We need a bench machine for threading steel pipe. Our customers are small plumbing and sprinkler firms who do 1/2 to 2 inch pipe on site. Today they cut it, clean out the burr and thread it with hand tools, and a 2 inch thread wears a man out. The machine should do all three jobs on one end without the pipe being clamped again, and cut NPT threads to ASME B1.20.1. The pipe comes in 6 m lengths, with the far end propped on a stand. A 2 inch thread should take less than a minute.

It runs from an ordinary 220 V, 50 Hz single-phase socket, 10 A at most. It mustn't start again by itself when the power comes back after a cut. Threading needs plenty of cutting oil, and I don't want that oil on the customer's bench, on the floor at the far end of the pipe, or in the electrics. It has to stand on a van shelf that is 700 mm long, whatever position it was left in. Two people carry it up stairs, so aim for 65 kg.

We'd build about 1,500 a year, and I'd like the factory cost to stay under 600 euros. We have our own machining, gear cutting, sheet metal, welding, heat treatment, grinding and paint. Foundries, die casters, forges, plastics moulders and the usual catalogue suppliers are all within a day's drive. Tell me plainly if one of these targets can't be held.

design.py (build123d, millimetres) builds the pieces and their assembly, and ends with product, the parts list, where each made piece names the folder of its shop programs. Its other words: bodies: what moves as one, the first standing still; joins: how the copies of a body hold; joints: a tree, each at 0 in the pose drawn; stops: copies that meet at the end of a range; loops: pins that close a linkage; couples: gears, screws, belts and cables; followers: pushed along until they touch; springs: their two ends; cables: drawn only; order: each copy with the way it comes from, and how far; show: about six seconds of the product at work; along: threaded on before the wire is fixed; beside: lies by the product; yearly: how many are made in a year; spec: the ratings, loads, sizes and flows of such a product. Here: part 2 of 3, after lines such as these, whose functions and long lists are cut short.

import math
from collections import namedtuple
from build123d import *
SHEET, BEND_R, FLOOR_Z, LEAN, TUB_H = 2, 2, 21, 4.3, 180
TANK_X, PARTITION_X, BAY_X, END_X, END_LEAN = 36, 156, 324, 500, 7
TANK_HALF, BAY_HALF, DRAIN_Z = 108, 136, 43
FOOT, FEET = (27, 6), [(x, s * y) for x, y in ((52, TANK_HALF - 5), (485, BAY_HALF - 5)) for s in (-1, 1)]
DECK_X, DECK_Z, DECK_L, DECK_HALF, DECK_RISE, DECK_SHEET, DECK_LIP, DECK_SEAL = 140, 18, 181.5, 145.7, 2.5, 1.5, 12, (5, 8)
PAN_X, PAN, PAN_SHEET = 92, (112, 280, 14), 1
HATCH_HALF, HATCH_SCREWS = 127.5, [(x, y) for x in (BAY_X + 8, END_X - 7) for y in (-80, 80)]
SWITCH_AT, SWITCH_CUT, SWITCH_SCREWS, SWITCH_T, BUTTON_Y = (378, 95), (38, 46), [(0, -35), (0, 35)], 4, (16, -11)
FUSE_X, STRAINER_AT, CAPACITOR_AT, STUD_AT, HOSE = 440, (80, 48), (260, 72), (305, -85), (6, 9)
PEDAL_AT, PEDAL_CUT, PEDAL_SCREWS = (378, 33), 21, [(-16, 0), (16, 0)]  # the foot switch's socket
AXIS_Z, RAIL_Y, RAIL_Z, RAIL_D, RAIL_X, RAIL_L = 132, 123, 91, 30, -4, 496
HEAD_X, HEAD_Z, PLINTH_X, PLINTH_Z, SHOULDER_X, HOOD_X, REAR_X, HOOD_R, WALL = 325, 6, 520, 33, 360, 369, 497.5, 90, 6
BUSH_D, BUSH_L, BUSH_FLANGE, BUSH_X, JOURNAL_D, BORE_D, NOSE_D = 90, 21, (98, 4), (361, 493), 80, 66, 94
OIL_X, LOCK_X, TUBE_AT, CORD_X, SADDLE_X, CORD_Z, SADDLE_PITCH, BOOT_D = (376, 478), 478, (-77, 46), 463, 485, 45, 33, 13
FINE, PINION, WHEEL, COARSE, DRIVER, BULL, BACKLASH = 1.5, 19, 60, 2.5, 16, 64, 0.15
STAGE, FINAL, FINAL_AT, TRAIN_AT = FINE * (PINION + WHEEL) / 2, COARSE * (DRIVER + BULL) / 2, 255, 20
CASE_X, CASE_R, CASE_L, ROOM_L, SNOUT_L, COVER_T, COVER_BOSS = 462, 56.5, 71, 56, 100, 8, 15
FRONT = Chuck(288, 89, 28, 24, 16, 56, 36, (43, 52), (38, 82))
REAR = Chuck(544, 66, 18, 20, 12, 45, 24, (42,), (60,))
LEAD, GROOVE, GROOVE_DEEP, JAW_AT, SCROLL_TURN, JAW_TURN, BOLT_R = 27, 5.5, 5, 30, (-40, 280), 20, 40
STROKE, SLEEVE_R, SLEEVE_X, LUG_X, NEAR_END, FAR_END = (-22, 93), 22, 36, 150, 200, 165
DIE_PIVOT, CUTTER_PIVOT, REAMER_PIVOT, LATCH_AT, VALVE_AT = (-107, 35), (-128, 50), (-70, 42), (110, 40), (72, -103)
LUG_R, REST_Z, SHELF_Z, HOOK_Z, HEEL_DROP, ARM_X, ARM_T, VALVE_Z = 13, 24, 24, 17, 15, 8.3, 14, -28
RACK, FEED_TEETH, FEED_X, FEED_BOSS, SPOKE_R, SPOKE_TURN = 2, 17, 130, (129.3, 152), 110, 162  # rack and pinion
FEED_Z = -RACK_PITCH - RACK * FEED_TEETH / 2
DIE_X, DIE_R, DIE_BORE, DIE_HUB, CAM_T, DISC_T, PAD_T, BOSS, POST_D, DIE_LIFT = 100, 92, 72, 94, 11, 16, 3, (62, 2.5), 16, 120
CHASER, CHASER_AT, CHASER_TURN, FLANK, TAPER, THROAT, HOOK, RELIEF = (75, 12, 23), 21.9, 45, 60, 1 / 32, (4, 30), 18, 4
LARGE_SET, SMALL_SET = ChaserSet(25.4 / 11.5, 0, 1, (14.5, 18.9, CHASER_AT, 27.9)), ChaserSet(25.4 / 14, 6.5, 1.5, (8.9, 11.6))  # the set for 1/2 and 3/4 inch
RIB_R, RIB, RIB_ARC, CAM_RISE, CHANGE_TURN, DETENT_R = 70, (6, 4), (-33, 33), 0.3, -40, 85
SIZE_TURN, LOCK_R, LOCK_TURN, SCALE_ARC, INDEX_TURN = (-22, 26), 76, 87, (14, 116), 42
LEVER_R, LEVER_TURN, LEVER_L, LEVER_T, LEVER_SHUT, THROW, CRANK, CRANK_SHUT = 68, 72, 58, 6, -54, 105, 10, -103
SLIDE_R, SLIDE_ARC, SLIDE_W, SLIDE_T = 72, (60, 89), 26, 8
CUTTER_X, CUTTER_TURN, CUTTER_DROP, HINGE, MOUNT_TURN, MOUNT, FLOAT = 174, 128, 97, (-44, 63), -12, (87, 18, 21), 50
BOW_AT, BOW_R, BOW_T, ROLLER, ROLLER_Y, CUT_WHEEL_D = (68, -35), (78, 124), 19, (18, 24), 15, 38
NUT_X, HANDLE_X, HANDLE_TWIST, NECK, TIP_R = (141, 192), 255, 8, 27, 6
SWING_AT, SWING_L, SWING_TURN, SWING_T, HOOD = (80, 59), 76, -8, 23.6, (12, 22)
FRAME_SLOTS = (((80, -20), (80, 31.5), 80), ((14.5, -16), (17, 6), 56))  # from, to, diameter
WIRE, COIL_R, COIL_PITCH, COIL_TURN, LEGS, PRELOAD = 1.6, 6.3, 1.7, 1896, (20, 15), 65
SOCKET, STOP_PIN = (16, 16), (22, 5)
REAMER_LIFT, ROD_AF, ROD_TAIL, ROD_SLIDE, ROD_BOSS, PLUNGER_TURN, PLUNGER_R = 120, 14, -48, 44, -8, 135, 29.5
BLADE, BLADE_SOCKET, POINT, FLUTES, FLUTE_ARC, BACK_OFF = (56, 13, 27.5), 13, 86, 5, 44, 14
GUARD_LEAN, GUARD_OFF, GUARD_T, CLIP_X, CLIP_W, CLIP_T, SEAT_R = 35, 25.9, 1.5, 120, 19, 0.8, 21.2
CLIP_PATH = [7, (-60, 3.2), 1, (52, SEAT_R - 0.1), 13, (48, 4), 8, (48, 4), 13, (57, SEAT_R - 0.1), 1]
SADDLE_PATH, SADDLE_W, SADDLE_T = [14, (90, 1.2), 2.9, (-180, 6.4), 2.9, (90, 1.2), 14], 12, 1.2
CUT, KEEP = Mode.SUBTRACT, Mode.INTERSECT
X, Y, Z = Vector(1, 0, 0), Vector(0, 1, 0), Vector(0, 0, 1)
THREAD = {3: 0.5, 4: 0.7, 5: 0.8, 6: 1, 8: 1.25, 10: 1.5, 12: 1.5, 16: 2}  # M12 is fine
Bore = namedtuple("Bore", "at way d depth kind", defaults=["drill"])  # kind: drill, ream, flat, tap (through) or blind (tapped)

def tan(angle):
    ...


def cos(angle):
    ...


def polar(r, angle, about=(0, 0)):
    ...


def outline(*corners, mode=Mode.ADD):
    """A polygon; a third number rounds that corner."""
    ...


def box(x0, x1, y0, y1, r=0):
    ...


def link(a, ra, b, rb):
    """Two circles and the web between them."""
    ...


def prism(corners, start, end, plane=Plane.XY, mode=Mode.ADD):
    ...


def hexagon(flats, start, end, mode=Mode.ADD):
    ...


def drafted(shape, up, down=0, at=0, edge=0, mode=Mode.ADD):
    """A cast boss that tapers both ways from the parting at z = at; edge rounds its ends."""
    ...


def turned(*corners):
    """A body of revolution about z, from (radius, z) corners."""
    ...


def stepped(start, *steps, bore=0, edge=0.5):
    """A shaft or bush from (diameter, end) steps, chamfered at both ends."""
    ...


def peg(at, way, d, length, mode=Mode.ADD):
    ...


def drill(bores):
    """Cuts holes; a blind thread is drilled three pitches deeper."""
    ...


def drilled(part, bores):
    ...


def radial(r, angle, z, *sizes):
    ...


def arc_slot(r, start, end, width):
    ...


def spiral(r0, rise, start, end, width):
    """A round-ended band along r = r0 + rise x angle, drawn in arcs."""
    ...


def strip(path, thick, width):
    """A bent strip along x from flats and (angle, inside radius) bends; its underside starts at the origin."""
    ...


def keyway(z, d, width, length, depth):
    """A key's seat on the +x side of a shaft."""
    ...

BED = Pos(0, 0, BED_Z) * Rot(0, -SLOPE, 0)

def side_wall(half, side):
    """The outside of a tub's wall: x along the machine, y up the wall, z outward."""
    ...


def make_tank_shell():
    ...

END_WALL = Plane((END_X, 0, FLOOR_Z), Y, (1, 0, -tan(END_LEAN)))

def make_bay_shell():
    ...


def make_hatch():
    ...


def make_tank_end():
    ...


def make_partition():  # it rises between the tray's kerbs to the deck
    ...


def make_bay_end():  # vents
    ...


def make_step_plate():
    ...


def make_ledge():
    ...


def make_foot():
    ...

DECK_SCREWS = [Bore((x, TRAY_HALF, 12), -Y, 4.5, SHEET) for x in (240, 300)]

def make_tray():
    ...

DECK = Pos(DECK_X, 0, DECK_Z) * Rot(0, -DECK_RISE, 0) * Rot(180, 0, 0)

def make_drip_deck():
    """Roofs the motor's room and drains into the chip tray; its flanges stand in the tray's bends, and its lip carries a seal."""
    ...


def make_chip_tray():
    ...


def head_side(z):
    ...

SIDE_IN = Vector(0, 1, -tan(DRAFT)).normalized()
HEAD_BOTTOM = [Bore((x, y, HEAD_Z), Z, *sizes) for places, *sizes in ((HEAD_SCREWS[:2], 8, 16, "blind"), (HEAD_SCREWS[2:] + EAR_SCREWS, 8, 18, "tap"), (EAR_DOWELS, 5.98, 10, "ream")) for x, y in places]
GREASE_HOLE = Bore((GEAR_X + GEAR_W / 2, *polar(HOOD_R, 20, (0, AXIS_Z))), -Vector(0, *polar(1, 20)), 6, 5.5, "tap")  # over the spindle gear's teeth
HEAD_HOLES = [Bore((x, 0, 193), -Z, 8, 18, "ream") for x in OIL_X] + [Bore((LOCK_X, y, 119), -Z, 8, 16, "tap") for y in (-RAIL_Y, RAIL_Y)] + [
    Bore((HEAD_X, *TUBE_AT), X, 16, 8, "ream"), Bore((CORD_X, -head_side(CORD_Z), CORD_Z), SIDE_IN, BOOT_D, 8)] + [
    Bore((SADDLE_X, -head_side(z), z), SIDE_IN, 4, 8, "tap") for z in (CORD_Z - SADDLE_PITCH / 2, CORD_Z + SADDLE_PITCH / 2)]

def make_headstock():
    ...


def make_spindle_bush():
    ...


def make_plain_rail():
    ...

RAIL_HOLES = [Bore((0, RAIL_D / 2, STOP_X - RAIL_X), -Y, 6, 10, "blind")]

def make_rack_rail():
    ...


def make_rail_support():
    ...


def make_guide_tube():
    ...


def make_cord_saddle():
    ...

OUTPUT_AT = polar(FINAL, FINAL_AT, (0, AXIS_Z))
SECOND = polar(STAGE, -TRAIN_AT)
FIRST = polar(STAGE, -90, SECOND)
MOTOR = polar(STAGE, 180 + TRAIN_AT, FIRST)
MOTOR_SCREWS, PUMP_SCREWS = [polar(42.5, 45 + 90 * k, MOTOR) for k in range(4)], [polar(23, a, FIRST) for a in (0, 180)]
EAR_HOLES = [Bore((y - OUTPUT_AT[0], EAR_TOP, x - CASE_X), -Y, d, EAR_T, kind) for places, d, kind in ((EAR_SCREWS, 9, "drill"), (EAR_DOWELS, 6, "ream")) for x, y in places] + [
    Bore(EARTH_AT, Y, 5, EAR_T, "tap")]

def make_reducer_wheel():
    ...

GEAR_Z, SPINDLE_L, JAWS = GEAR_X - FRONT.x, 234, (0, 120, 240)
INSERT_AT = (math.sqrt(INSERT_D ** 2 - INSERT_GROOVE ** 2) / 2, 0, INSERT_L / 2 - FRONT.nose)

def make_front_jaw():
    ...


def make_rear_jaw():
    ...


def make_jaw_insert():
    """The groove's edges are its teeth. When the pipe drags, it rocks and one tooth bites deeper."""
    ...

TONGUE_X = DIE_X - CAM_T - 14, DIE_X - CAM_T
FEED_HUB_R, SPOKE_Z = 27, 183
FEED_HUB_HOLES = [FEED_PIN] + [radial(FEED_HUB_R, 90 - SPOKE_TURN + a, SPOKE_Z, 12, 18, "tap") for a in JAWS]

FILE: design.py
SPOKE_ROOT, SPOKE_D, SPOKE_L, SPOKE_TIP = (12, 16), 14, SPOKE_R - FEED_HUB_R - 13, (8, 12)

def make_feed_spoke():
    """M12 goes into the hub and M8 takes the ball; each thread has a relief."""
    (root, root_l), (tip, tip_l) = SPOKE_ROOT, SPOKE_TIP
    return stepped(-root_l, (root, -2 * THREAD[root]), (root - 1.5 * THREAD[root], 0), (SPOKE_D, SPOKE_L),
                   (tip - 1.5 * THREAD[tip], SPOKE_L + 2 * THREAD[tip]), (tip, SPOKE_L + tip_l), edge=0.8)


Pin = namedtuple("Pin", "d grip head high clip")
CLIPS = {6: (0.7, 12), 9: (1.1, 18.5)}  # DIN 6799
CUTTER_PIN, REAMER_PIN, ROLLER_PIN, WHEEL_PIN = Pin(11.94, NEAR_END - LUG_X - 1, 17, 4, 9), Pin(11.94, 32.5, 20, 4, 9), Pin(7.94, 49, 12, 3, 6), Pin(7.94, 36.2, 16, 5, 6)


def headed_pin(p):
    groove = p.grip + CLIPS[p.clip][0] + 0.1
    return stepped(-p.high, (p.head, 0), (p.d, p.grip), (p.clip, groove), (p.d, groove + 2.5), edge=0.8)


def make_cutter_pin():
    return headed_pin(CUTTER_PIN)


def make_reamer_pin():
    return headed_pin(REAMER_PIN)


# ---- Die head: z runs along the spindle, from the face of the body

DIE_EYE = DIE_PIVOT[0], DIE_PIVOT[1] + RAIL_Z - AXIS_Z
EYE_TURN = math.degrees(math.atan2(DIE_EYE[1], DIE_EYE[0]))
SLOTS, RECESS = [CHASER_TURN + 90 * k for k in range(4)], (DIE_HUB / 2 + 1, DIE_R - 4, RIB[1] + 0.3)
DIE_SCREWS, DIE_DOWELS = [polar(42.3, a + 33) for a in SLOTS], [polar(41.5, a + 58) for a in SLOTS[::2]]
DIE_BODY_HOLES = [Bore((*p, 0), Z, 6, 14, "blind") for p in DIE_SCREWS] + [Bore((*p, 0), Z, 5.98, 11, "ream") for p in DIE_DOWELS] + [Bore((*DIE_EYE, 0), Z, POST_D, 26, "ream")]
OIL_Z = 13
DIE_OIL = [radial(math.hypot(*DIE_EYE) + start, EYE_TURN, OIL_Z, *sizes) for start, *sizes in ((14, 8, 8, "tap"), (-7, 6.75, 65.5))]
DETENTS = [Bore((*polar(DETENT_R, a), 30), -Z, 4, 30 - CHASER[2], "tap") for a in SLOTS]  # ball plungers hold the chasers while they are changed


def die_body_casting(stock=0):
    with BuildPart() as body:
        add(turned((DIE_BORE / 2 - 2 * stock, -2), (DIE_R + 0.3, -2), (DIE_R - 0.3, 22, 3), (DIE_BORE / 2 - stock, 22)))
        for angle in SLOTS:
            with Locations(Rot(0, 0, angle)):
                drafted(box(DIE_BORE / 2 + 2, 97.5, -13, 13, 6), 32, at=-2, edge=3)
        with BuildSketch(mode=Mode.PRIVATE) as eye:
            link((DIE_EYE[0] + 25, DIE_EYE[1]), 14.3, DIE_EYE, 14.3)
        with BuildSketch(mode=Mode.PRIVATE) as heel:  # meets the sleeve when the head is raised
            link(DIE_EYE, 9, polar(16, 90, DIE_EYE), 5.1)
        drafted(eye.sketch, 28, at=-2)
        drafted(heel.sketch, 11, at=-2)
        split(bisect_by=Plane.XY.offset(-stock))
    return body.part


EYE_RELIEF = box(-130, -DIE_R - 1, -30, 20)


def make_die_body():
    with BuildPart() as body:
        add(die_body_casting())
        add(stepped(0, (2 * RECESS[1], RECESS[2]), bore=2 * RECESS[0], edge=0), mode=CUT)
        for angle in SLOTS:
            prism(box(20, 110, -CHASER[1] / 2, CHASER[1] / 2), 0, CHASER[2], Plane.XY.rotated((0, 0, angle)), CUT)
        prism(EYE_RELIEF, 0, 2, mode=CUT)
        drill(DIE_BODY_HOLES + DIE_OIL + DETENTS)
    return body.part


LEVER_AT, LEVER_ENDS, PIVOT_D, CRANK_D = polar(LEVER_R, LEVER_TURN), (15, 9), 10, 8
CRANK_AT = polar(CRANK, LEVER_TURN + CRANK_SHUT, LEVER_AT)
CAM_HOLES = [Bore((*LEVER_AT, LEVER_T - CAM_T), Z, PIVOT_D, CAM_T - LEVER_T, "ream"), radial(DIE_R, INDEX_TURN, 2 - CAM_T, 1, 0.5)]


def crank_turn(throw):
    x, y = polar(CRANK, LEVER_TURN + CRANK_SHUT + throw, LEVER_AT)
    return math.degrees(math.atan2(y, x))


OPEN_TURN = crank_turn(0) - crank_turn(THROW)  # lifts the chasers 2.6 mm, clear of the thread


def cam_ribs():
    return [spiral(RIB_R, CAM_RISE, *RIB_ARC, RIB[0]).face().rotate(Axis.Z, angle) for angle in SLOTS]


def cam_blank(top):
    return stepped(-CAM_T, (2 * DIE_R, top), bore=DIE_HUB, edge=0)


def lever_room():
    """Its sides stop the lever, shut and open."""
    ends = [polar(LEVER_L, LEVER_TURN + LEVER_SHUT + THROW * k / 2, LEVER_AT) for k in range(3)]
    with BuildSketch() as room:
        outline(LEVER_AT, *ends)
        for end in ends[::2]:
            link(LEVER_AT, LEVER_ENDS[0] + 0.2, end, LEVER_ENDS[1])
    return room.sketch


def make_die_cam():
    with BuildPart() as cam:
        add(cam_blank(-0.1))
        extrude([Pos(0, 0, -0.1) * rib for rib in cam_ribs()], RIB[1] + 0.1, Z)
        extrude(Pos(0, 0, -CAM_T) * lever_room(), LEVER_T + 0.1, Z, mode=CUT)
        drill(CAM_HOLES)
    return cam.part


LEVER_PINS = (((0, 0), PIVOT_D - 0.1, CAM_T - 0.5), (polar(CRANK, CRANK_SHUT - LEVER_SHUT), CRANK_D - 0.1, -7))  # place, diameter, end
KNOB_HOLE = Bore((LEVER_L, 0, LEVER_T), -Z, 6.6, LEVER_T)


def lever_outline():
    with BuildSketch() as shape:
        link((0, 0), LEVER_ENDS[0], (LEVER_L, 0), LEVER_ENDS[1])
    return shape.sketch


def make_cam_handle():
    with BuildPart() as lever:
        extrude(lever_outline(), LEVER_T)
        for at, d, end in LEVER_PINS:
            peg((*at, min(end, 0)), Z, d, abs(end))
        drill([KNOB_HOLE])
    return lever.part


SLIDE_HOLE = Bore((*polar(LOCK_R, LOCK_TURN), SLIDE_T), -Z, 10, SLIDE_T, "tap")


def slide_outline():
    return arc_slot(SLIDE_R, *SLIDE_ARC, SLIDE_W)


def crank_slot():
    with BuildSketch() as slot, Locations(polar(SLIDE_R + 0.3, crank_turn(0))):
        SlotCenterToCenter(CRANK + 2.4, CRANK_D, rotation=crank_turn(0))
    return slot.sketch


def make_size_slide():  # the lock screw clamps it in the cover, so the size stays set while the head opens
    with BuildPart() as slide:
        extrude(slide_outline(), SLIDE_T, Z)
        extrude(crank_slot(), SLIDE_T, Z, mode=CUT)
        drill([SLIDE_HOLE])
    return slide.part


COVER_Z, SLIDE_Z, TONGUE_Y = -CAM_T - DISC_T, -CAM_T - SLIDE_T - 0.2, REST_Z + RAIL_Z - AXIS_Z
LOCK_ARC = LOCK_TURN + SIZE_TURN[0], LOCK_TURN + SIZE_TURN[1]
SCALE_RIVETS = [radial(DIE_R, a, COVER_Z + 9, 2.5, 5.5) for a in (SCALE_ARC[0] + 3, SCALE_ARC[1] - 4)]
DIE_COVER_HOLES = [Bore((*p, COVER_Z - BOSS[1]), Z, d, depth + BOSS[1], kind) for p in DIE_SCREWS for d, depth, kind in ((10.5, 4, "flat"), (6.6, -COVER_Z, "drill"))] + [
    Bore((*p, 0), -Z, 6, 11, "ream") for p in DIE_DOWELS] + [Bore((LATCH_AT[0], LATCH_AT[1] + RAIL_Z - AXIS_Z, -CAM_T), -Z, 6.5, 14)]
TONGUE_CUTS = [(box(DIE_R + 0.3, 132, TONGUE_Y - 12, TONGUE_Y, 4.5), 0.5 - CAM_T), (box(DIE_R + 0.3, 132, TONGUE_Y - 8, TONGUE_Y + 39, 4.5), TONGUE_X[0] - DIE_X)]
RAMP_X, RAMP_L, RAMP_ANGLE = (103, 136), 10, 30  # pushes the latch pin back as the head comes down
RAMP_Z = TONGUE_X[0] - DIE_X + RAMP_L * tan(RAMP_ANGLE)


def lock_slot():
    return arc_slot(LOCK_R, LOCK_ARC[0] + 0.2, LOCK_ARC[1] - 0.2, 10.5)


def slide_way():
    """With the lock screw out, the slide runs on until the cam's ribs let go of the chasers."""
    return arc_slot(SLIDE_R, SLIDE_ARC[0] + CHANGE_TURN - OPEN_TURN, SLIDE_ARC[1] + SIZE_TURN[1] + 1, SLIDE_W + 0.2)


def die_cover_casting(stock=0):
    face = COVER_Z - BOSS[1]
    with BuildPart() as cover:
        add(turned((DIE_BORE / 2 - stock, face), (BOSS[0] - 1, face, 1), (BOSS[0], COVER_Z), (DIE_R - 0.5, COVER_Z, 2), (DIE_R - 0.05, 2 - CAM_T), (DIE_BORE / 2 - 1.5 * stock, 2 - CAM_T)))
        drafted([(80, TONGUE_Y - 2.5), (124, TONGUE_Y - 2.5, 3), (124, TONGUE_Y + 25, 6), (80, TONGUE_Y + 33)], 0, DISC_T + 2, at=2 - CAM_T)
        drafted(arc_slot(LOCK_R, *LOCK_ARC, 22), 0, PAD_T + 1 + stock, at=COVER_Z + 1)
        split(bisect_by=Plane.XY.offset(stock - CAM_T), keep=Keep.BOTTOM)
        add(turned((DIE_BORE / 2 - 1.5 * stock, stock - CAM_T), (DIE_HUB / 2 - 0.05 + 1.5 * stock, stock - CAM_T), (DIE_HUB / 2 - 0.05 + stock, stock), (DIE_BORE / 2 - stock, stock)))
    return cover.part


def make_die_cover():
    foot = TONGUE_X[0] - DIE_X
    with BuildPart() as cover:
        add(die_cover_casting())
        extrude(Pos(0, 0, -CAM_T) * lock_slot(), 30, -Z, mode=CUT)
        extrude(Pos(0, 0, SLIDE_Z) * slide_way(), SLIDE_T + 1, Z, mode=CUT)
        for corners, z in TONGUE_CUTS:
            prism(corners, COVER_Z - 1, z, mode=CUT)
        prism([(TONGUE_Y - RAMP_L, foot), (TONGUE_Y + RAMP_L, foot), (TONGUE_Y, RAMP_Z)], *RAMP_X, Plane.YZ, CUT)
        with Locations(Location((RAMP_X[0], TONGUE_Y, 0), -45)):
            add(turned((0, foot), (RAMP_L, foot), (0, RAMP_Z)), mode=CUT)
        drill(DIE_COVER_HOLES + SCALE_RIVETS)
    return cover.part


GULLET_X, GULLET_R = 10, 4
GULLET = [(-3, 3 * tan(HOOK)), (GULLET_X, -GULLET_X * tan(HOOK), GULLET_R), (GULLET_X, CHASER[1]), (-3, CHASER[1])]
CHASER_FACE = [(z * TAPER + max(0, z - CHASER[2] + THROAT[0]) * tan(THROAT[1]), z) for z in (CHASER[2] + 1, CHASER[2] - THROAT[0], -1)]


def tooth_height(chasers):
    return chasers.pitch / 2 / tan(FLANK / 2)


def thread_lean(chasers):
    """The teeth follow the thread's helix, and fall away behind their cutting edges."""
    return Rot(chasers.helix, 0, RELIEF)


def chaser_grooves(chasers, number):
    """The bottom (x, z) of each vee; every chaser is a quarter of a pitch on from the last."""
    return [(tooth_height(chasers) - 0.07 * chasers.pitch + z * TAPER, z) for z in (chasers.pitch * (k + number / 4) for k in range(-1, 14)) if -1 < z < CHASER[2]]


def chaser_notch(chasers):
    """Bellied flanks bear on the cam's rib at any slope."""
    middle, slope = RIB_R - CHASER_AT + chasers.longer, -14
    with BuildSketch() as notch:
        outline(*box(middle - 10, middle + 10, -10, 10))
        with Locations([polar(s * (RIB[0] / 2 + 12.1), slope, (middle, 0)) for s in (-1, 1)]):
            Circle(12, mode=CUT)
        with Locations(Location((middle, 0, 0), slope)):
            Rectangle(14, 40, mode=KEEP)
    return notch.sketch


def chaser_dimple(chasers):
    return Bore((DETENT_R - CHASER_AT + CAM_RISE * CHANGE_TURN + chasers.longer, 0, CHASER[2]), -Z, 2, 0.3)


def chaser(chasers, number):  # tip
    (length, width, height), deep, form = CHASER, tooth_height(chasers), Plane(thread_lean(chasers) * Location(Plane.XZ))
    with BuildPart() as piece:
        prism(box(0, length + chasers.longer, 0.03 - width / 2, width / 2 - 0.03), 0.03, height - 0.03)
        prism([(-3, -1), *CHASER_FACE[::-1], (-3, height + 1)], -width, width, form, CUT)
        for x, z in chaser_grooves(chasers, number):
            prism([(x, z), (x - deep, z + chasers.pitch / 2), (x - deep, z - chasers.pitch / 2)], -width, width, form, CUT)
        prism(GULLET, 0, height, mode=CUT)
        extrude(chaser_notch(chasers), RECESS[2], Z, mode=CUT)
        drill([chaser_dimple(chasers)])
    return piece.part


def make_first_chaser():
    return chaser(LARGE_SET, 1)


def make_second_chaser():
    return chaser(LARGE_SET, 2)


def make_third_chaser():
    return chaser(LARGE_SET, 3)


def make_fourth_chaser():
    return chaser(LARGE_SET, 4)


def make_first_fine_chaser():
    return chaser(SMALL_SET, 1)


def make_second_fine_chaser():
    return chaser(SMALL_SET, 2)


def make_third_fine_chaser():
    return chaser(SMALL_SET, 3)


def make_fourth_fine_chaser():
    return chaser(SMALL_SET, 4)


POST_END, LAND, RING_ROOT, POST_FLAT, INLET_TURN = 127, POST_D - 0.06, 12.6, 6, -60 - EYE_TURN
POST_GROOVES = [(z, z + 2.6) for z in (60, 81, 104, 120)]
POST_HOLES = [Bore((0, 0, POST_END), -Z, 8, 11, "blind"), Bore((0, 0, POST_END), -Z, 6.75, 59)] + [
    radial(POST_D / 2, angle, z, 5, 6.5) for angle, z in ((INLET_TURN, VALVE_AT[0]), (180, DIE_X + OIL_Z))]
POST_SEAT = box(-12, 12, DIE_X + OIL_Z - 4.3, DIE_X + OIL_Z + 4.3)


def post_blank():
    return stepped(50, (22, 54.5), *[step for start, end in POST_GROOVES for step in ((LAND, start), (RING_ROOT, end))], (LAND, POST_END))


def make_die_post():
    """Oil runs through it to the head, whose set screw bears on the flat. Its inlet meets the carriage's port only while the head is down."""
    with BuildPart() as post:
        add(post_blank())
        prism(POST_SEAT, POST_FLAT, POST_D, Plane.YZ, CUT)
        drill(POST_HOLES)
    return post.part


THRUST_T, COLLAR_T = 5.75, 2  # a needle bearing under the collar doubles the clamping force
LOCK_L, LEVER_HOLE = THRUST_T + PAD_T + DISC_T - 0.75, Bore((9, 0, -7.5), -X, 6, 14, "ream")


def lock_screw_blank():
    return turned((0, -13.5), (8, -13.5), (9, -12.5), (9, -COLLAR_T), (14, -COLLAR_T), (14, 0), (5, 0), (5, LOCK_L - 1), (4, LOCK_L), (0, LOCK_L))


def make_lock_screw():
    return drilled(lock_screw_blank(), [LEVER_HOLE])

def make_lock_lever():
    return stepped(-12, (6.03, 0), (10, 28), edge=1)


SCALE_T, SCALE_W, TICK = 0.8, 12, (COVER_Z + 9.5, COVER_Z + 14)
SCALE_TICKS = [INDEX_TURN + (CHASER_AT - chasers.longer - r) / CAM_RISE for chasers in (LARGE_SET, SMALL_SET) for r in chasers.roots]


def make_size_scale():
    with BuildPart() as scale_plate:
        with BuildSketch(Plane.XZ.rotated((0, 0, SCALE_ARC[0]))):
            outline(*box(DIE_R, DIE_R + SCALE_T, COVER_Z + 3, COVER_Z + 3 + SCALE_W))
        revolve(axis=Axis.Z, revolution_arc=SCALE_ARC[1] - SCALE_ARC[0])
        for angle in SCALE_TICKS:
            prism(box(DIE_R + SCALE_T - 0.3, DIE_R + 2, -0.1, 0.1), *TICK, Plane.XY.rotated((0, 0, angle)), CUT)
        drill([b._replace(at=Vector(b.at) - b.way * 2, d=2.8) for b in SCALE_RIVETS])
    return scale_plate.part


# ---- Cutter

ON_MOUNT = Plane(Location((*HINGE, 0), MOUNT_TURN))
ROLLERS_AT, SOCKET_WAY = [polar(ROLLER_Y, MOUNT_TURN + side) for side in (-90, 90)], (MOUNT[1] + 0.2, MOUNT[2] + 0.2, MOUNT[0] + 7)
FRAME_HOLES = [Bore((*at, 24), -Z, 8, 48, "ream") for at in ROLLERS_AT] + [Bore((*SWING_AT, 23), -Z, 10, 46)]
FRAME_ENDS = [Bore((NUT_X[1] + 1, 0, 0), -X, 16, NUT_X[1] - NUT_X[0] + 12, "tap"), Bore(ON_MOUNT.from_local_coords((STOP_PIN[0], SOCKET[1], STOP_PIN[1])), -ON_MOUNT.y_dir, 5, 8, "ream")]

def frame_casting():
    inner, outer = BOW_R
    with BuildSketch() as bow:
        with BuildLine():
            back = CenterArc(BOW_AT, outer, 24, 99)
            belly = CenterArc(BOW_AT, inner, 12, 138)
            Polyline(back @ 1, (-13, 30), (-21, -8), (-16, -22), (-7, -22), belly @ 1)
            Polyline(belly @ 0, (NUT_X[1] - 5, -12), back @ 0)
        make_face()
        fillet(bow.vertices(), 4)
    with BuildSketch() as bead:
        add(Pos(BOW_AT) * arc_slot(inner + 6.2, 15, 138, 12))
        with Locations(SWING_AT):
            Circle(13)
        fillet(bead.vertices().sort_by_distance(SWING_AT).filter_by(lambda v: (Vector(v) - Vector(SWING_AT)).length < 13.1 and v.Y < SWING_AT[1] - 0.1), 3)
    with BuildPart() as frame:
        drafted(bow.sketch, BOW_T, BOW_T, edge=2.5)
        drafted(bead.sketch, BOW_T + 3, BOW_T + 3, edge=2)
        with Locations(ROLLERS_AT):
            add(turned((0, -24), (7.3, -24, 1.5), (8, 0), (7.3, 24, 1.5), (0, 24)))
        with Locations(ON_MOUNT):
            drafted(box(SOCKET[0], 58, -SOCKET[1], SOCKET[1], 3), BOW_T - 0.5, BOW_T - 0.5, edge=1.5)
        with Locations(Rot(0, 90, 0)):
            add(turned((0, NUT_X[0] - 1), (18.5, NUT_X[0], 3), (19.5, NUT_X[1] - 11), (25, NUT_X[1] - 8, 3), (25, NUT_X[1] - 1, 4), (0, NUT_X[1] + 1)))
    return frame.part


def make_cutter_frame():
    width, height, length = SOCKET_WAY
    with BuildPart() as frame:
        add(frame_casting())
        for a, b, d in FRAME_SLOTS:
            with BuildSketch():
                link(a, d / 2, b, d / 2)
            extrude(amount=ROLLER[1] / 2, both=True, mode=CUT)
        prism(box(0, length, -width / 2, width / 2), -height / 2, height / 2, ON_MOUNT, CUT)
        drill(FRAME_HOLES + FRAME_ENDS)
    return frame.part


MOUNT_BORE, MOUNT_GROOVE = Bore((0, 0, MOUNT[2] / 2), -Z, 12, MOUNT[2], "ream"), (FLOAT + 5.4, 5.4, 4.5)


def mount_outline():
    length, width, _ = MOUNT
    raised = CUTTER_TURN + MOUNT_TURN
    with BuildSketch() as shape:
        outline(*box(0, length - 0.5, -width / 2, width / 2, 4.5))
        for y, turn in ((-12, raised), (12, raised - CUTTER_DROP)):  # heels that stop it raised and lowered
            link((0, 0), 11, tuple(Vector(y, 4 - HEEL_DROP).rotate(Axis.Z, -turn))[:2], 4)
        fillet(vertices().filter_by(lambda v: 4 < v.X < 16 and abs(abs(v.Y) - width / 2) < 0.01), 4.5)
    return shape.sketch


def mount_groove():
    return Plane.XZ.offset(-MOUNT[1] / 2) * Pos(STOP_PIN[0] + FLOAT / 2, STOP_PIN[1]) * SlotOverall(MOUNT_GROOVE[0] - 0.4, MOUNT_GROOVE[1], mode=Mode.PRIVATE)


def make_cutter_mount():
    groove = mount_groove()
    with BuildPart() as mount:
        extrude(mount_outline(), MOUNT[2] / 2, both=True)
        extrude(groove, MOUNT_GROOVE[2], mode=CUT)
        drill([MOUNT_BORE])
    return mount.part


HOLDER_T, FORK_W, HUB_R = 36, 11, 11
HOLDER_HOLES = [Bore((0, -SWING_L, HOLDER_T / 2), -Z, 8, HOLDER_T, "ream"), Bore((0, 0, SWING_T / 2), -Z, 10.1, SWING_T, "ream")]
FORK = (30, COIL_R + WIRE / 2 + 0.5), (25 - SWING_L, CUT_WHEEL_D / 2 + 1.5)  # end and floor, over the spring and over the wheel
CHEEK = [(-14, -SWING_L - 24), (26, -SWING_L - 24), (18, 26 - SWING_L, 5), (-14, 26 - SWING_L)]


def holder_outline():
    with BuildSketch() as shape:
        link((0, 0), HUB_R, (HOOD[0], -SWING_L), HOOD[1])
    return shape.sketch


def make_wheel_holder():
    with BuildPart() as holder:
        prism(CHEEK, -HOLDER_T / 2, HOLDER_T / 2)
        extrude(holder_outline(), HOLDER_T, both=True, mode=KEEP)
        extrude(holder_outline(), SWING_T / 2, both=True)
        for end, floor in FORK:
            prism(box(-2 * SWING_L, end, -FORK_W / 2, FORK_W / 2, 4.5), -20, floor, Plane.YZ, CUT)
        drill(HOLDER_HOLES)
    return holder.part


def spring_coil():
    height = COIL_PITCH * COIL_TURN / 360
    return Pos(0, 0, -height / 2) * Rot(0, 0, 90) * Helix(COIL_PITCH, height, COIL_R, lefthand=True)


def make_return_spring():
    coil = spring_coil()
    with BuildPart() as spring:
        with BuildSketch(Plane(coil @ 0, z_dir=coil % 0)):
            Circle(WIRE / 2)
        sweep(path=coil, is_frenet=True)
        for end, length in zip((0, 1), LEGS):
            level = Vector((coil % end).X, (coil % end).Y) * (1 if end else -1)
            extrude(spring.faces().filter_by(GeomType.PLANE).sort_by_distance(coil @ end)[0], length, level.normalized())
    return spring.part


EDGE = [(9, 0.1 - FORK_W / 2), (9, -2.5), (12, -2.5), (CUT_WHEEL_D / 2, -0.1)]


def make_cutter_wheel():
    half = [(4, EDGE[0][1]), *EDGE]
    return turned(*half, *[(r, -z) for r, z in reversed(half)])


def make_roller():
    return stepped(0.2 - ROLLER[1] / 2, (ROLLER[0], ROLLER[1] / 2 - 0.2), bore=8)


def make_roller_pin():
    return headed_pin(ROLLER_PIN)


def make_wheel_pin():
    return headed_pin(WHEEL_PIN)


BACK_TURN = SWING_TURN + math.degrees(math.atan(HOOD[0] / SWING_L) + math.asin((HOOD[1] - HUB_R) / math.hypot(HOOD[0], SWING_L)))
SCREW_X = SWING_AT[0] + (HUB_R + TIP_R) / cos(BACK_TURN) + SWING_AT[1] * tan(BACK_TURN)  # its ball end bears on the holder's back
CUT_FEED = NUT_X[1] + NECK - HANDLE_X + 0.8, 80
GRIP_Z = HANDLE_X - SCREW_X
GRIP_PIN = Bore((0, -18, GRIP_Z - 3), Y, 5, 36)


def feed_screw_blank():
    return turned((0, -TIP_R), (TIP_R, -TIP_R, TIP_R - 0.1), (TIP_R, 4), (8, 6), (8, GRIP_Z - NECK - 1.5), (6.5, GRIP_Z - NECK), (5.98, GRIP_Z - NECK), (5.98, GRIP_Z + 4.5), (5.5, GRIP_Z + 5), (0, GRIP_Z + 5))


def make_cutter_screw():
    return drilled(feed_screw_blank(), [GRIP_PIN])


GRIP_HOLES = [Bore((0, 0, -NECK - 0.5), Z, 12, NECK + 7, "ream"), GRIP_PIN._replace(at=(0, -18, -3))] + [Bore((s * 80, 0, 0), -s * X, 15, 30) for s in (-1, 1)]


def grip_casting():
    with BuildPart() as grip:
        with BuildSketch():
            with BuildLine():
                crown = Spline((0, 16.5), (42, 12), (74, 14.5), tangents=[(1, 0), (1, 0)])
                end = JernArc(crown @ 1, (1, 0), 4, -86)
                Polyline(end @ 1, (78.7, 0), (0, 0), crown @ 0)
            make_face()
            mirror(about=Plane.YZ)
        revolve(axis=Axis.X)
        add(turned((0, -NECK - 0.3), (10.5, -NECK + 0.3), (12.5, -8), (0, -8)))
    return grip.part


def make_cutter_handle():
    return drilled(grip_casting(), GRIP_HOLES)


# ---- Reamer: z runs along the spindle

ARM_EYE, ROD_TURN = (REAMER_PIVOT[0], REAMER_PIVOT[1] + RAIL_Z - AXIS_Z), PLUNGER_TURN - 90
PLUNGER_Z, BLADE_Z, BLADE_PIN_Z = (ROD_BOSS + ARM_T) / 2, ARM_T + 0.1, 7.5
ARM_HOLES = [Bore((*ARM_EYE, ARM_T), -Z, 12, ARM_T, "ream"), Bore((0, 0, ARM_T), -Z, ROD_AF, ARM_T - ROD_BOSS)]
PLUNGER_HOLE = radial(PLUNGER_R, PLUNGER_TURN, PLUNGER_Z, 12, PLUNGER_R - ROD_AF / 2 + 3, "tap")
ROD_HOLES = [Bore((0, ROD_AF / 2, z), -Y, d, depth) for z, d, depth in ((PLUNGER_Z, 6.1, 4), (PLUNGER_Z - ROD_SLIDE, 6.1, 4), (BLADE_Z + BLADE_PIN_Z, 5, ROD_AF))]
ROD_TIP = BLADE_Z + BLADE_SOCKET - 0.5


def arm_casting(stock=0):
    heel = 180 + math.degrees(math.asin((REAMER_PIVOT[1] - SHELF_Z - 5) / 17)) - REAMER_LIFT
    with BuildSketch() as shape:
        link(ARM_EYE, 12, (0, 0), 11)
        link((0, 0), 11, (90, HOOK_Z + RAIL_Z - AXIS_Z + 6), 6)
        link(ARM_EYE, 9, polar(17, heel, ARM_EYE), 5)
    with BuildSketch() as boss:
        Circle(16)
        with Locations(Rot(0, 0, PLUNGER_TURN)):
            outline(*box(0, PLUNGER_R, -10, 10, 2))
    with BuildPart() as arm:
        drafted(shape.sketch, ARM_T / 2 + stock, ARM_T / 2, at=ARM_T / 2)
        drafted(boss.sketch, ARM_T / 2 + stock, ARM_T / 2 - ROD_BOSS, at=ARM_T / 2)
        with Locations(ARM_EYE):
            add(turned((0, -stock), (11, -stock), (11.5, 1), (0, 1)))
    return arm.part


def make_reamer_arm():
    with BuildPart() as arm:
        add(arm_casting())
        with Locations(Rot(0, 0, ROD_TURN)):
            add(hexagon(ROD_AF + 0.15, ROD_BOSS, ARM_T, Mode.PRIVATE), mode=CUT)
        drill(ARM_HOLES + [PLUNGER_HOLE])
    return arm.part


def make_reamer_rod():
    with BuildPart() as rod:
        hexagon(ROD_AF, ROD_TAIL, ROD_TIP)
        drill(ROD_HOLES)
    return rod.part


EDGES = [90 - FLUTE_ARC / 2 + 360 * k / FLUTES for k in range(FLUTES)]
FLUTE_CUTS = (([(*polar(13, 0), 3.5), polar(38, 0), polar(38, FLUTE_ARC), (*polar(13, FLUTE_ARC), 3.5)], 4),  # outline and floor
              ([(0, 0, 2), polar(22, 0), polar(22, FLUTE_ARC)], BLADE_SOCKET + 3))
BLADE_HOLE = Bore((0, 13, BLADE_PIN_Z), -Y, 5, 40)


def edge_radius(z):
    return BLADE[1] / 2 + (BLADE[2] - z) * tan(POINT / 2)


def facets(z):
    """A flat land backs off each cutting edge."""
    return [polar(edge_radius(z) * cos(BACK_OFF) / cos(180 / FLUTES), a - BACK_OFF + 180 / FLUTES) for a in EDGES]


def make_reamer_blade():
    with BuildPart() as cone:
        for z in (0, BLADE[2]):
            with BuildSketch(Plane.XY.offset(z)):
                outline(*facets(z))
        loft(ruled=True)
        peg((0, 0, 0), Z, BLADE[0], BLADE[2], KEEP)
        for angle in EDGES:
            for corners, floor in FLUTE_CUTS:
                prism(corners, floor, BLADE[2], Plane.XY.rotated((0, 0, angle)), CUT)
        hexagon(ROD_AF + 0.15, 0, BLADE_SOCKET, CUT)
        drill([BLADE_HOLE])
    return cone.part


# ---- Guard: x along the bed, y up its slope, z outward from the panel's underside

GUARD_RIM = [(-16, 12, 8), (62, 12, 4), (66, -14, 4), (138, -14, 3), (138, 104, 9), (-16, 104, 9)]
GUARD_RIBS = [((8, 62), (124, 62), 7), ((78, 62), (78, -30), 8), ((108, 14), (108, -30), 4)]


def guard_form(rise):
    """All that lies under the guard's underside (rise 0) or its face (rise = thickness)."""
    drop, flare = 3.5, 30
    with BuildSketch(Plane.XY.offset(rise - drop)) as foot:
        outline((-12, 16, 10), (64, 16, 4), (64, -45, 10), (135, -45, 10), (135, 100, 10), (-12, 100, 10))
        if rise:
            offset(amount=rise * tan(45 - flare / 2))
    with BuildPart() as form:
        prism(box(-40, 160, -60, 130), -30, rise - drop)
        extrude(foot.sketch, drop, taper=flare)
        for a, b, r in GUARD_RIBS:
            with Locations(Plane((*a, -r * 0.55), z_dir=Vector(b) - Vector(a))):
                add(turned((0, -r - rise), (r + rise, -r - rise, r + rise - 0.01), (r + rise, math.dist(a, b) + r + rise, r + rise - 0.01), (0, math.dist(a, b) + r + rise)))
    return form.part


def make_guard():
    with BuildPart() as guard:
        add(guard_form(GUARD_T))
        add(guard_form(0), mode=CUT)
        prism(GUARD_RIM, -10, 10, mode=KEEP)
        peg((CLIP_X, 0, -1), Z, 4.1, 3, CUT)
    return guard.part


def make_guard_clip():
    """Lies with its crown on the xy plane and its legs up."""
    with BuildPart() as clip:
        add(strip(CLIP_PATH, CLIP_T, CLIP_W))
        crown = clip.faces().filter_by(lambda f: abs(f.area - CLIP_PATH[6] * CLIP_W) < 0.01).sort_by_distance((0, 0, 0))[-1]
    seat = Plane(crown.center(), Y.cross(-crown.normal_at()), -crown.normal_at())
    return drilled(clip.part.transform_shape(seat.forward_transform), [Bore((0, 0, 0), Z, 4.1, CLIP_T)])


# ---- Bought parts

def cap_screw(d, length):
    with BuildPart() as screw:
        add(stepped(-length, (d, 0), (1.5 * d + 1, d)))
        hexagon(math.ceil(0.75 * d), d / 2, d, CUT)
    return screw.part


def hex_bolt(length):
    with BuildPart() as bolt:
        add(stepped(-length, (8, 0)))
        hexagon(13, 0, 5.3)
    return bolt.part


def set_screw(d, length):
    with BuildPart() as screw:
        add(stepped(-length, (d, 0)))
        hexagon(d / 2, -4, 0, CUT)
    return screw.part


def dome_head(d, length, head, high):
    return turned((0, -length), (d / 2, -length), (d / 2, 0), (head / 2, 0), (head / 2, high, 0.9 * high), (0, high))


def nut(d, flats, high):
    with BuildPart() as piece:
        hexagon(flats, 0, high)
        peg((0, 0, 0), Z, d, high, CUT)
    return piece.part


def ring(bore, outside, high):
    return stepped(0, (outside, high), bore=bore, edge=0)


def key(width, high, length):
    with BuildPart() as piece:
        with BuildSketch(Plane.YZ):
            SlotOverall(length, width, rotation=90)
        extrude(amount=high)
    return piece.part


def e_clip(groove):
    with BuildPart() as clip:
        add(ring(groove, CLIPS[groove][1], CLIPS[groove][0]))
        prism(box(0, 20, -0.42 * groove, 0.42 * groove), 0, 2, mode=CUT)
    return clip.part


def ball_knob(d, high, thread, deep):
    with BuildPart() as knob:
        with Locations((0, 0, high - d / 2)):
            Sphere(d / 2)
        split(bisect_by=Plane.XY)
        peg((0, 0, 0), Z, thread, deep, CUT)
    return knob.part


MOTOR_HOLES = [Bore((p[0] - MOTOR[0], p[1] - MOTOR[1], 0), -Z, 6, 13) for p in MOTOR_SCREWS]


def motor():  # IEC 71 B14
    with BuildPart() as stator:
        add(turned((0, -213), (69, -213, 12), (69, -22, 8), (52.5, -14), (52.5, 0), (34.98, 0), (34.98, 2.5), (8.6, 2.5), (8.6, -20.2), (0, -20.2)))
        prism(box(55, 112, -36, 36, 5), -97, -25)  # terminal box
        drill(MOTOR_HOLES)
    return stator.part


def motor_shaft():
    with BuildPart() as shaft:
        add(stepped(-20, (17, 0), (14, 30)))
        keyway(17, 14, 5, 20, 3)
    return shaft.part


def hose_tail(start):
    return turned((0, start), *[(HOSE[0] / 2 + barb, start + z) for z in (0, 8, 12) for barb in (0, 0.5)[:1 + bool(z)]], (HOSE[0] / 2, start + 16), (0, start + 16))


def strainer():
    with BuildPart() as body:
        add(stepped(-45, (36, 0), (12, 12)))
        add(hose_tail(12))
        peg((0, 0, -45), Z, 4.5, 73, CUT)
    return body.part


def pump():
    with BuildPart() as body:
        add(stepped(0, (36, 24), edge=1))
        prism(box(-29, 29, -8, 8, 7), 0, 6)
        for turn in (-90, 90):
            with Locations(Location((0, 0, 15), (turn, 0, 0))):
                add(hose_tail(16))
        drill([Bore((0, -32, 15), Y, 4.5, 64), Bore((0, 0, 0), Z, 10.1, 10.2)] + [Bore((x, 0, 0), Z, 5.5, 6) for x in (-23, 23)])
    return body.part


def pump_rotor():
    with BuildPart() as rotor:
        add(stepped(-5.5, (10, 10)))
        prism(box(-4, 4, -1.5, 1.5), -9.5, -5.5)
    return rotor.part


def valve():
    with BuildPart() as body:
        add(stepped(-39, (16, 0), (10, 9)))
        with Locations(Location((0, 0, -21), (0, 90, 0))):
            add(stepped(-16, (13, 18), (9, 21), (12, 26), (10.5, 29), (12, 32), (10.5, 35), (12, 38)))  # the ferrule is crimped on the hose
            add(stepped(24, (HOSE[1], 38), bore=HOSE[0], edge=0), mode=CUT)
        drill([Bore((0, 0, 9), -Z, 5, 32), Bore((38, 0, -21), -X, 5, 40), Bore((-16, 0, -21), X, 6.1, 10.1)])
    return body.part


def tube(path, d, bore=0):
    with BuildPart() as swept:
        with BuildSketch(Plane(path @ 0, z_dir=path % 0)):
            Circle(d / 2)
            if bore:
                Circle(bore / 2, mode=CUT)
        sweep(path=path)
    return swept.part


def valve_lever():
    return tube(Wire(FilletPolyline((-6, 0, 0), (-38, 0, 0), (-41, 0, 22), radius=9).edges()), 6)


def cord_boot():
    with BuildLine() as path:
        bend = FilletPolyline((0, 0, -8), (0, 0, BOOT_D / 2), (45, 0, BOOT_D / 2), radius=6.8)
        TangentArc(bend @ 1, (68, -10, BOOT_D / 2), tangent=X)
    return tube(path.wire(), BOOT_D, 7)


def latch_body():
    with BuildPart() as body:
        add(stepped(0, (12, 30)))
        hexagon(14, -6, 0)
        peg((0, 0, -6), Z, 6.1, 40, CUT)
    return body.part


def plunger_body():
    with BuildPart() as body:
        add(stepped(-20, (12, 0)))
        hexagon(14, 0, 7)
        peg((0, 0, -20), Z, 6.06, 27, CUT)
    return body.part


def plunger_knob():
    return turned((0, -26), (2.5, -26), (3, -25.5), (3, 7.3), (7.7, 7.3), (7.7, 14, 6), (13.5, 23, 3), (8, 31.3, 8), (0, 31.3))


def grease_nipple():
    with BuildPart() as nipple:
        add(turned((0, -5.5), (3, -5.5), (3, 3), (2.2, 5.5), (3.25, 8, 1), (2, 10.5), (0, 10.5)))
        hexagon(7, 0, 3)
    return nipple.part


def switch_housing():
    width, length = SWITCH_CUT
    with BuildPart() as housing:
        prism(box(-26, 26, -42, 42, 5), 0, SWITCH_T)
        prism(box(-22, 22, -28, 28, 4), SWITCH_T, 12)
        prism(box(0.5 - width / 2, width / 2 - 0.5, 0.5 - length / 2, length / 2 - 0.5), -40, 0)
        drill([Bore((*at, 0), Z, 4.5, SWITCH_T) for at in SWITCH_SCREWS] + [Bore((0, y, 12), -Z, 18.2, 10) for y in BUTTON_Y])
        with Locations([(x, y, -44.5) for x in (-5.5, 5.5) for y in (0, 10)]):
            Box(6.3, 0.8, 9)
    return housing.part


def pedal_socket():
    """Drawn with its cap on."""
    with BuildPart() as socket:
        prism(box(-22, 22, -14, 14, 5), 0, SWITCH_T)
        add(stepped(-24, (20, 0), (22, 14)))
        drill([Bore((*at, 0), Z, 4.5, SWITCH_T) for at in PEDAL_SCREWS])
    return socket.part


def foot_switch():
    """A pedal under a hood; its cord and plug are left off."""
    with BuildPart() as pedal:
        prism([(-75, 0), (75, 0), (75, 14), (20, 75, 10), (-75, 75, 10)], -50, 50, Plane.YZ)
        prism(box(-67, 80, 10, 67), -42, 42, Plane.YZ, CUT)
        prism([(-60, 9), (45, 9), (45, 14), (-60, 30)], -36, 36, Plane.YZ)
    return pedal.part


def mains_plug():
    """An angled plug in its socket adapter."""
    with BuildPart() as plug:
        prism(box(-18, 18, 0, 34, 5), 0, 36)
        with Locations(Location((0, 0, 18), (90, 0, 0))):
            add(turned((0, 0), (18, 0), (18, 22, 8), (0, 22)))
        with Locations(Location((0, -11, 16), (0, 90, 0))):
            add(turned((0, 0), (11, 0), (10, 38), (6, 42), *[(r, 43 + 3 * k + z) for k in range(5) for r, z in ((7.5 - k / 2, 0), (7.5 - k / 2, 1.8), (4.5, 1.9), (4.5, 2.9))], (0, 57.9)))
    return plug.part


# ---- Places

def along(x, y, z, turn=0):
    """On the bed, with z along the spindle."""
    return BED * Pos(x, y, z) * Location(Plane.YZ) * Rot(0, 0, turn)


def seat(bore, sunk=0):
    """At a hole's mouth, with z pointing out of it."""
    return Location(Plane(Vector(bore.at) + bore.way * sunk, z_dir=-bore.way))


def meshed(turn, teeth, other, toward):
    return toward + 180 + (180 - (turn - toward) * teeth) / other


FLIP = Rot(0, 180, 0)
SPINDLE = along(FRONT.x, 0, AXIS_Z, JAW_TURN)

TAIL = SPINDLE * Pos(0, 0, REAR.x - FRONT.x) * FLIP
CASE = along(CASE_X, *OUTPUT_AT)
OUTPUT_TURN = meshed(JAW_TURN, BULL, DRIVER, FINAL_AT)
SECOND_TURN = meshed(OUTPUT_TURN, WHEEL, PINION, -TRAIN_AT)
FIRST_TURN = meshed(SECOND_TURN, WHEEL, PINION, -90)
SHAFTS = [CASE * Pos(at) * Rot(0, 0, turn) for at, turn in ((FIRST, FIRST_TURN), (SECOND, SECOND_TURN), ((0, 0), OUTPUT_TURN))]
STATOR, PUMP = CASE * Pos(*MOTOR, -CASE_L), CASE * Pos(*FIRST, COVER_BOSS)
ROTOR = STATOR * Rot(0, 0, meshed(FIRST_TURN, WHEEL, PINION, 180 + TRAIN_AT))
BEARINGS = [shaft * Pos(0, 0, -ROOM_L - 9) for shaft in SHAFTS[:2]] + SHAFTS
CARRIAGE = BED * Pos(0, 0, RAIL_Z)
FEED_AXLE = CARRIAGE * Location(Plane((FEED_X, 0, FEED_Z), Z, Y))
SPOKES = [FEED_AXLE * seat(b) for b in FEED_HUB_HOLES[1:]]
VALVE, LATCH = CARRIAGE * Pos(*VALVE_AT, VALVE_Z), along(43.5, LATCH_AT[0], RAIL_Z + LATCH_AT[1])
DIE = along(DIE_X, 0, AXIS_Z)

DIE_HINGE, LEVER = DIE * Pos(*DIE_EYE, -DIE_X), DIE * Pos(*LEVER_AT, 0.05 - CAM_T) * Rot(0, 0, LEVER_TURN + LEVER_SHUT)
POST, BALLS = DIE_HINGE * Rot(0, 0, EYE_TURN), [DIE * seat(b, b.depth) for b in DETENTS]
INSERTS = [SPINDLE * Rot(0, 0, a) * Pos(JAW_AT, 0) * Pos(INSERT_AT) for a in JAWS]
SPARES = [Pos(130, 150 + 18 * k, -0.03) for k in range(4)]
LOCK = DIE * Pos(*polar(LOCK_R, LOCK_TURN), COVER_Z - PAD_T - THRUST_T) * Rot(0, 0, 134)
CHASERS = [DIE * Rot(0, 0, angle) * Pos(CHASER_AT, 0) for angle in SLOTS]
CUTTER_HINGE = along(CUTTER_X, CUTTER_PIVOT[0], RAIL_Z + CUTTER_PIVOT[1], CUTTER_TURN)
CUTTER = CUTTER_HINGE * Pos(-HINGE[0], -HINGE[1])
MOUNTED, HOLDER = CUTTER * Location(ON_MOUNT), CUTTER * Pos(SWING_AT) * Rot(0, 0, SWING_TURN)
CUT_WHEEL, SPRING = HOLDER * Pos(0, -SWING_L), CUTTER * Pos(SWING_AT)
SCREW = CUTTER * Location(Plane((SCREW_X, 0, 0), Z, X)) * Rot(0, 0, -HANDLE_TWIST)
ROLLERS = [CUTTER * Pos(at) for at in ROLLERS_AT]
REAMER, ROD = along(ARM_X, 0, AXIS_Z), along(ARM_X, 0, AXIS_Z, ROD_TURN)
PLUNGER = ROD * Pos(0, PLUNGER_R, PLUNGER_Z) * Rot(-90, 0, 0)
PINS = [(CUTTER_HINGE * Pos(0, 0, LUG_X + 0.9 - CUTTER_X), CUTTER_PIN), (REAMER * Pos(*ARM_EYE, -9.9 - ARM_X), REAMER_PIN),
        *[(roller * Pos(0, 0, -24.1), ROLLER_PIN) for roller in ROLLERS], (CUT_WHEEL * Pos(0, 0, -18.1), WHEEL_PIN)]
GUARD_HINGE = CARRIAGE * Pos(0, -RAIL_Y, 0) * Rot(90 - GUARD_LEAN, 0, 0)
GUARD = GUARD_HINGE * Pos(0, 0, GUARD_OFF)
CORD_WALL = BED * Location(Plane((0, -head_side(CORD_Z), CORD_Z), X, -SIDE_IN))
SWITCH = Location(side_wall(BAY_HALF, 1)) * Pos(-SWITCH_AT[0], SWITCH_AT[1])
PEDAL_SOCKET = Location(side_wall(BAY_HALF, 1)) * Pos(-PEDAL_AT[0], PEDAL_AT[1])
DRAIN, STRAINER = (Pos(x, *at) * Location(Plane.YZ) for x, at in ((TANK_X, (0, DRAIN_Z)), (PARTITION_X, STRAINER_AT)))
CAPACITOR, STUD, PLUG = Pos(*CAPACITOR_AT, FLOOR_Z + SHEET), Pos(*STUD_AT, FLOOR_Z + SHEET), Pos(345, -174, 0)
FUSE, EARTH, STUD_SEAT = SWITCH * Pos(SWITCH_AT[0] - FUSE_X, 0), CASE * seat(EAR_HOLES[-1]), STUD * Pos(0, 0, 5.7)
HOSE_ENDS = [STRAINER * Pos(0, 0, 13), *[PUMP * Pos(0, 0, 15) * Rot(turn, 0, 0) * Pos(0, 0, 19) for turn in (90, -90)]]

if __name__ == "__main__":
    step_plate, ledge, foot, support, bush, wheel = make_step_plate(), make_ledge(), make_foot(), make_rail_support(), make_spindle_bush(), make_reducer_wheel()
    front_jaw, rear_jaw, spoke, roller, roller_pin = make_front_jaw(), make_rear_jaw(), make_feed_spoke(), make_roller(), make_roller_pin()
    dowel_6, dowel_8, ball, insert = stepped(0, (6, 20), edge=0.6), stepped(0, (8, 20), edge=0.8), ball_knob(32, 29, 8, 14.5), make_jaw_insert()
    assembly = Compound(children=[
        make_tank_shell(),  # Tank shell-1
        Pos(TANK_X, 0, 0) * Location(Plane.YZ) * make_tank_end(),  # Tank end-1
        Pos(PARTITION_X, 0, 0) * Location(Plane.YZ) * make_partition(),  # Partition-1
        make_bay_shell(),  # Bay shell-1
        *[Pos(x, 0, 0) * Rot(0, 0, turn) * Location(Plane.YZ) * step_plate for x, turn in ((BAY_X, 0), (BAY_X + SHEET, 180))],  # Step plate
        Location(END_WALL) * Pos(0, -FLOOR_Z, -SHEET) * make_bay_end(),  # Bay end-1
        *[BED * place * ledge for place in (Pos(), Pos(0, 0, HEAD_Z) * Rot(180, 0, 0))],  # Ledge
        *[Pos(at) * Rot(90, 0, 0) * foot for at in FEET],  # Foot
        Pos(0, 0, FLOOR_Z - DECK_SHEET) * make_hatch(),  # Hatch-1
        *[Pos(*at, FLOOR_Z - DECK_SHEET) * FLIP * dome_head(4.2, 9.5, 8, 3.1) for at in HATCH_SCREWS],  # Hatch screw
        BED * make_tray(),  # Tray-1
        BED * DECK * make_drip_deck(),  # Drip deck-1
        BED * DECK * Pos(DECK_L, 0, 3) * Box(DECK_SEAL[0], 2 * DECK_HALF - 6, DECK_SEAL[1], align=(Align.MIN, Align.CENTER, Align.MIN)),  # Deck seal-1
        *[BED * seat(b) * dome_head(4.2, 9.5, 8, 3.1) for b in DECK_SCREWS],  # Deck screw
        BED * Pos(PAN_X, 0, SHEET) * make_chip_tray(),  # Chip tray-1
        DRAIN * Pos(0, 0, SHEET) * nut(8, 13, 6.5),  # Drain nut-1
        DRAIN * FLIP * set_screw(8, 8),  # Drain plug-1
        STRAINER * Pos(0, 0, -1.5) * strainer(),  # Strainer-1
        STRAINER * Pos(0, 0, -1.5) * ring(12.7, 18, 1.5),  # Strainer seal-1
        STRAINER * Pos(0, 0, SHEET) * nut(12, 18, 6),  # Strainer nut-1
        CAPACITOR * stepped(-10, (8, 0), (40, 94)),  # Capacitor-1
        CAPACITOR * Pos(0, 0, -SHEET - 6.8) * nut(8, 13, 6.8),  # Capacitor nut-1
        SWITCH * switch_housing(),  # Switch-1
        SWITCH * Pos(0, BUTTON_Y[0]) * stepped(5, (18, 16)),  # Start button-1
        SWITCH * Pos(0, BUTTON_Y[1]) * turned((0, 5), (9, 5), (9, 18), (16, 18), (16, 26, 5), (0, 26)),  # Stop button-1
        *[SWITCH * Pos(*at, SWITCH_T) * dome_head(4.2, 9.5, 8, 3.1) for at in SWITCH_SCREWS],  # Switch screw
        PEDAL_SOCKET * pedal_socket(),  # Pedal socket-1
        *[PEDAL_SOCKET * Pos(*at, SWITCH_T) * dome_head(4.2, 9.5, 8, 3.1) for at in PEDAL_SCREWS],  # Pedal screw
        FUSE * stepped(-30, (10, -12), (12, 0), (15, 8)),  # Fuse holder-1
        FUSE * Pos(0, 0, -SHEET - 6) * nut(12, 18, 6),  # Fuse nut-1
        STUD * stepped(0, (6.5, 1), (5, 16), edge=0),  # Earth stud-1
        *[STUD_SEAT * Pos(0, 0, z) * nut(5, 8, 4.7) for z in (-4.7, 2.2)],  # Earth nut
        BED * make_headstock(),  # Headstock-1
        *[BED * seat(b, -HEAD_Z) * cap_screw(8, 20) for b in HEAD_BOTTOM[:4]],  # Headstock screw
        *[place * bush for place in (along(BUSH_X[0], 0, AXIS_Z), along(BUSH_X[1], 0, AXIS_Z) * FLIP)],  # Spindle bush
        *[BED * seat(b) * dome_head(8.08, 7, 13, 2.5) for b in HEAD_HOLES[:2]],  # Oil cap
        BED * seat(GREASE_HOLE) * grease_nipple(),  # Grease nipple-1
        along(HEAD_X - 61, *TUBE_AT) * make_guide_tube(),  # Guide tube-1
        CORD_WALL * Pos(CORD_X, 0) * cord_boot(),  # Cord boot-1
        CORD_WALL * Pos(SADDLE_X, 0) * Rot(0, 0, 90) * make_cord_saddle(),  # Cord saddle-1
        *[BED * seat(b, -SADDLE_T) * dome_head(4, 8, 8, 3.1) for b in HEAD_HOLES[-2:]],  # Saddle screw
        PLUG * mains_plug(),  # Plug-1
        along(RAIL_X, -RAIL_Y, RAIL_Z) * make_plain_rail(),  # Plain rail-1
        along(RAIL_X, RAIL_Y, RAIL_Z) * make_rack_rail(),  # Rack rail-1
        *[BED * seat(b, 3.03) * set_screw(8, 10) for b in HEAD_HOLES[2:4]],  # Rail screw
        along(RAIL_X, RAIL_Y, RAIL_Z) * seat(RAIL_HOLES[0]) * cap_screw(6, 8),  # Stop screw-1
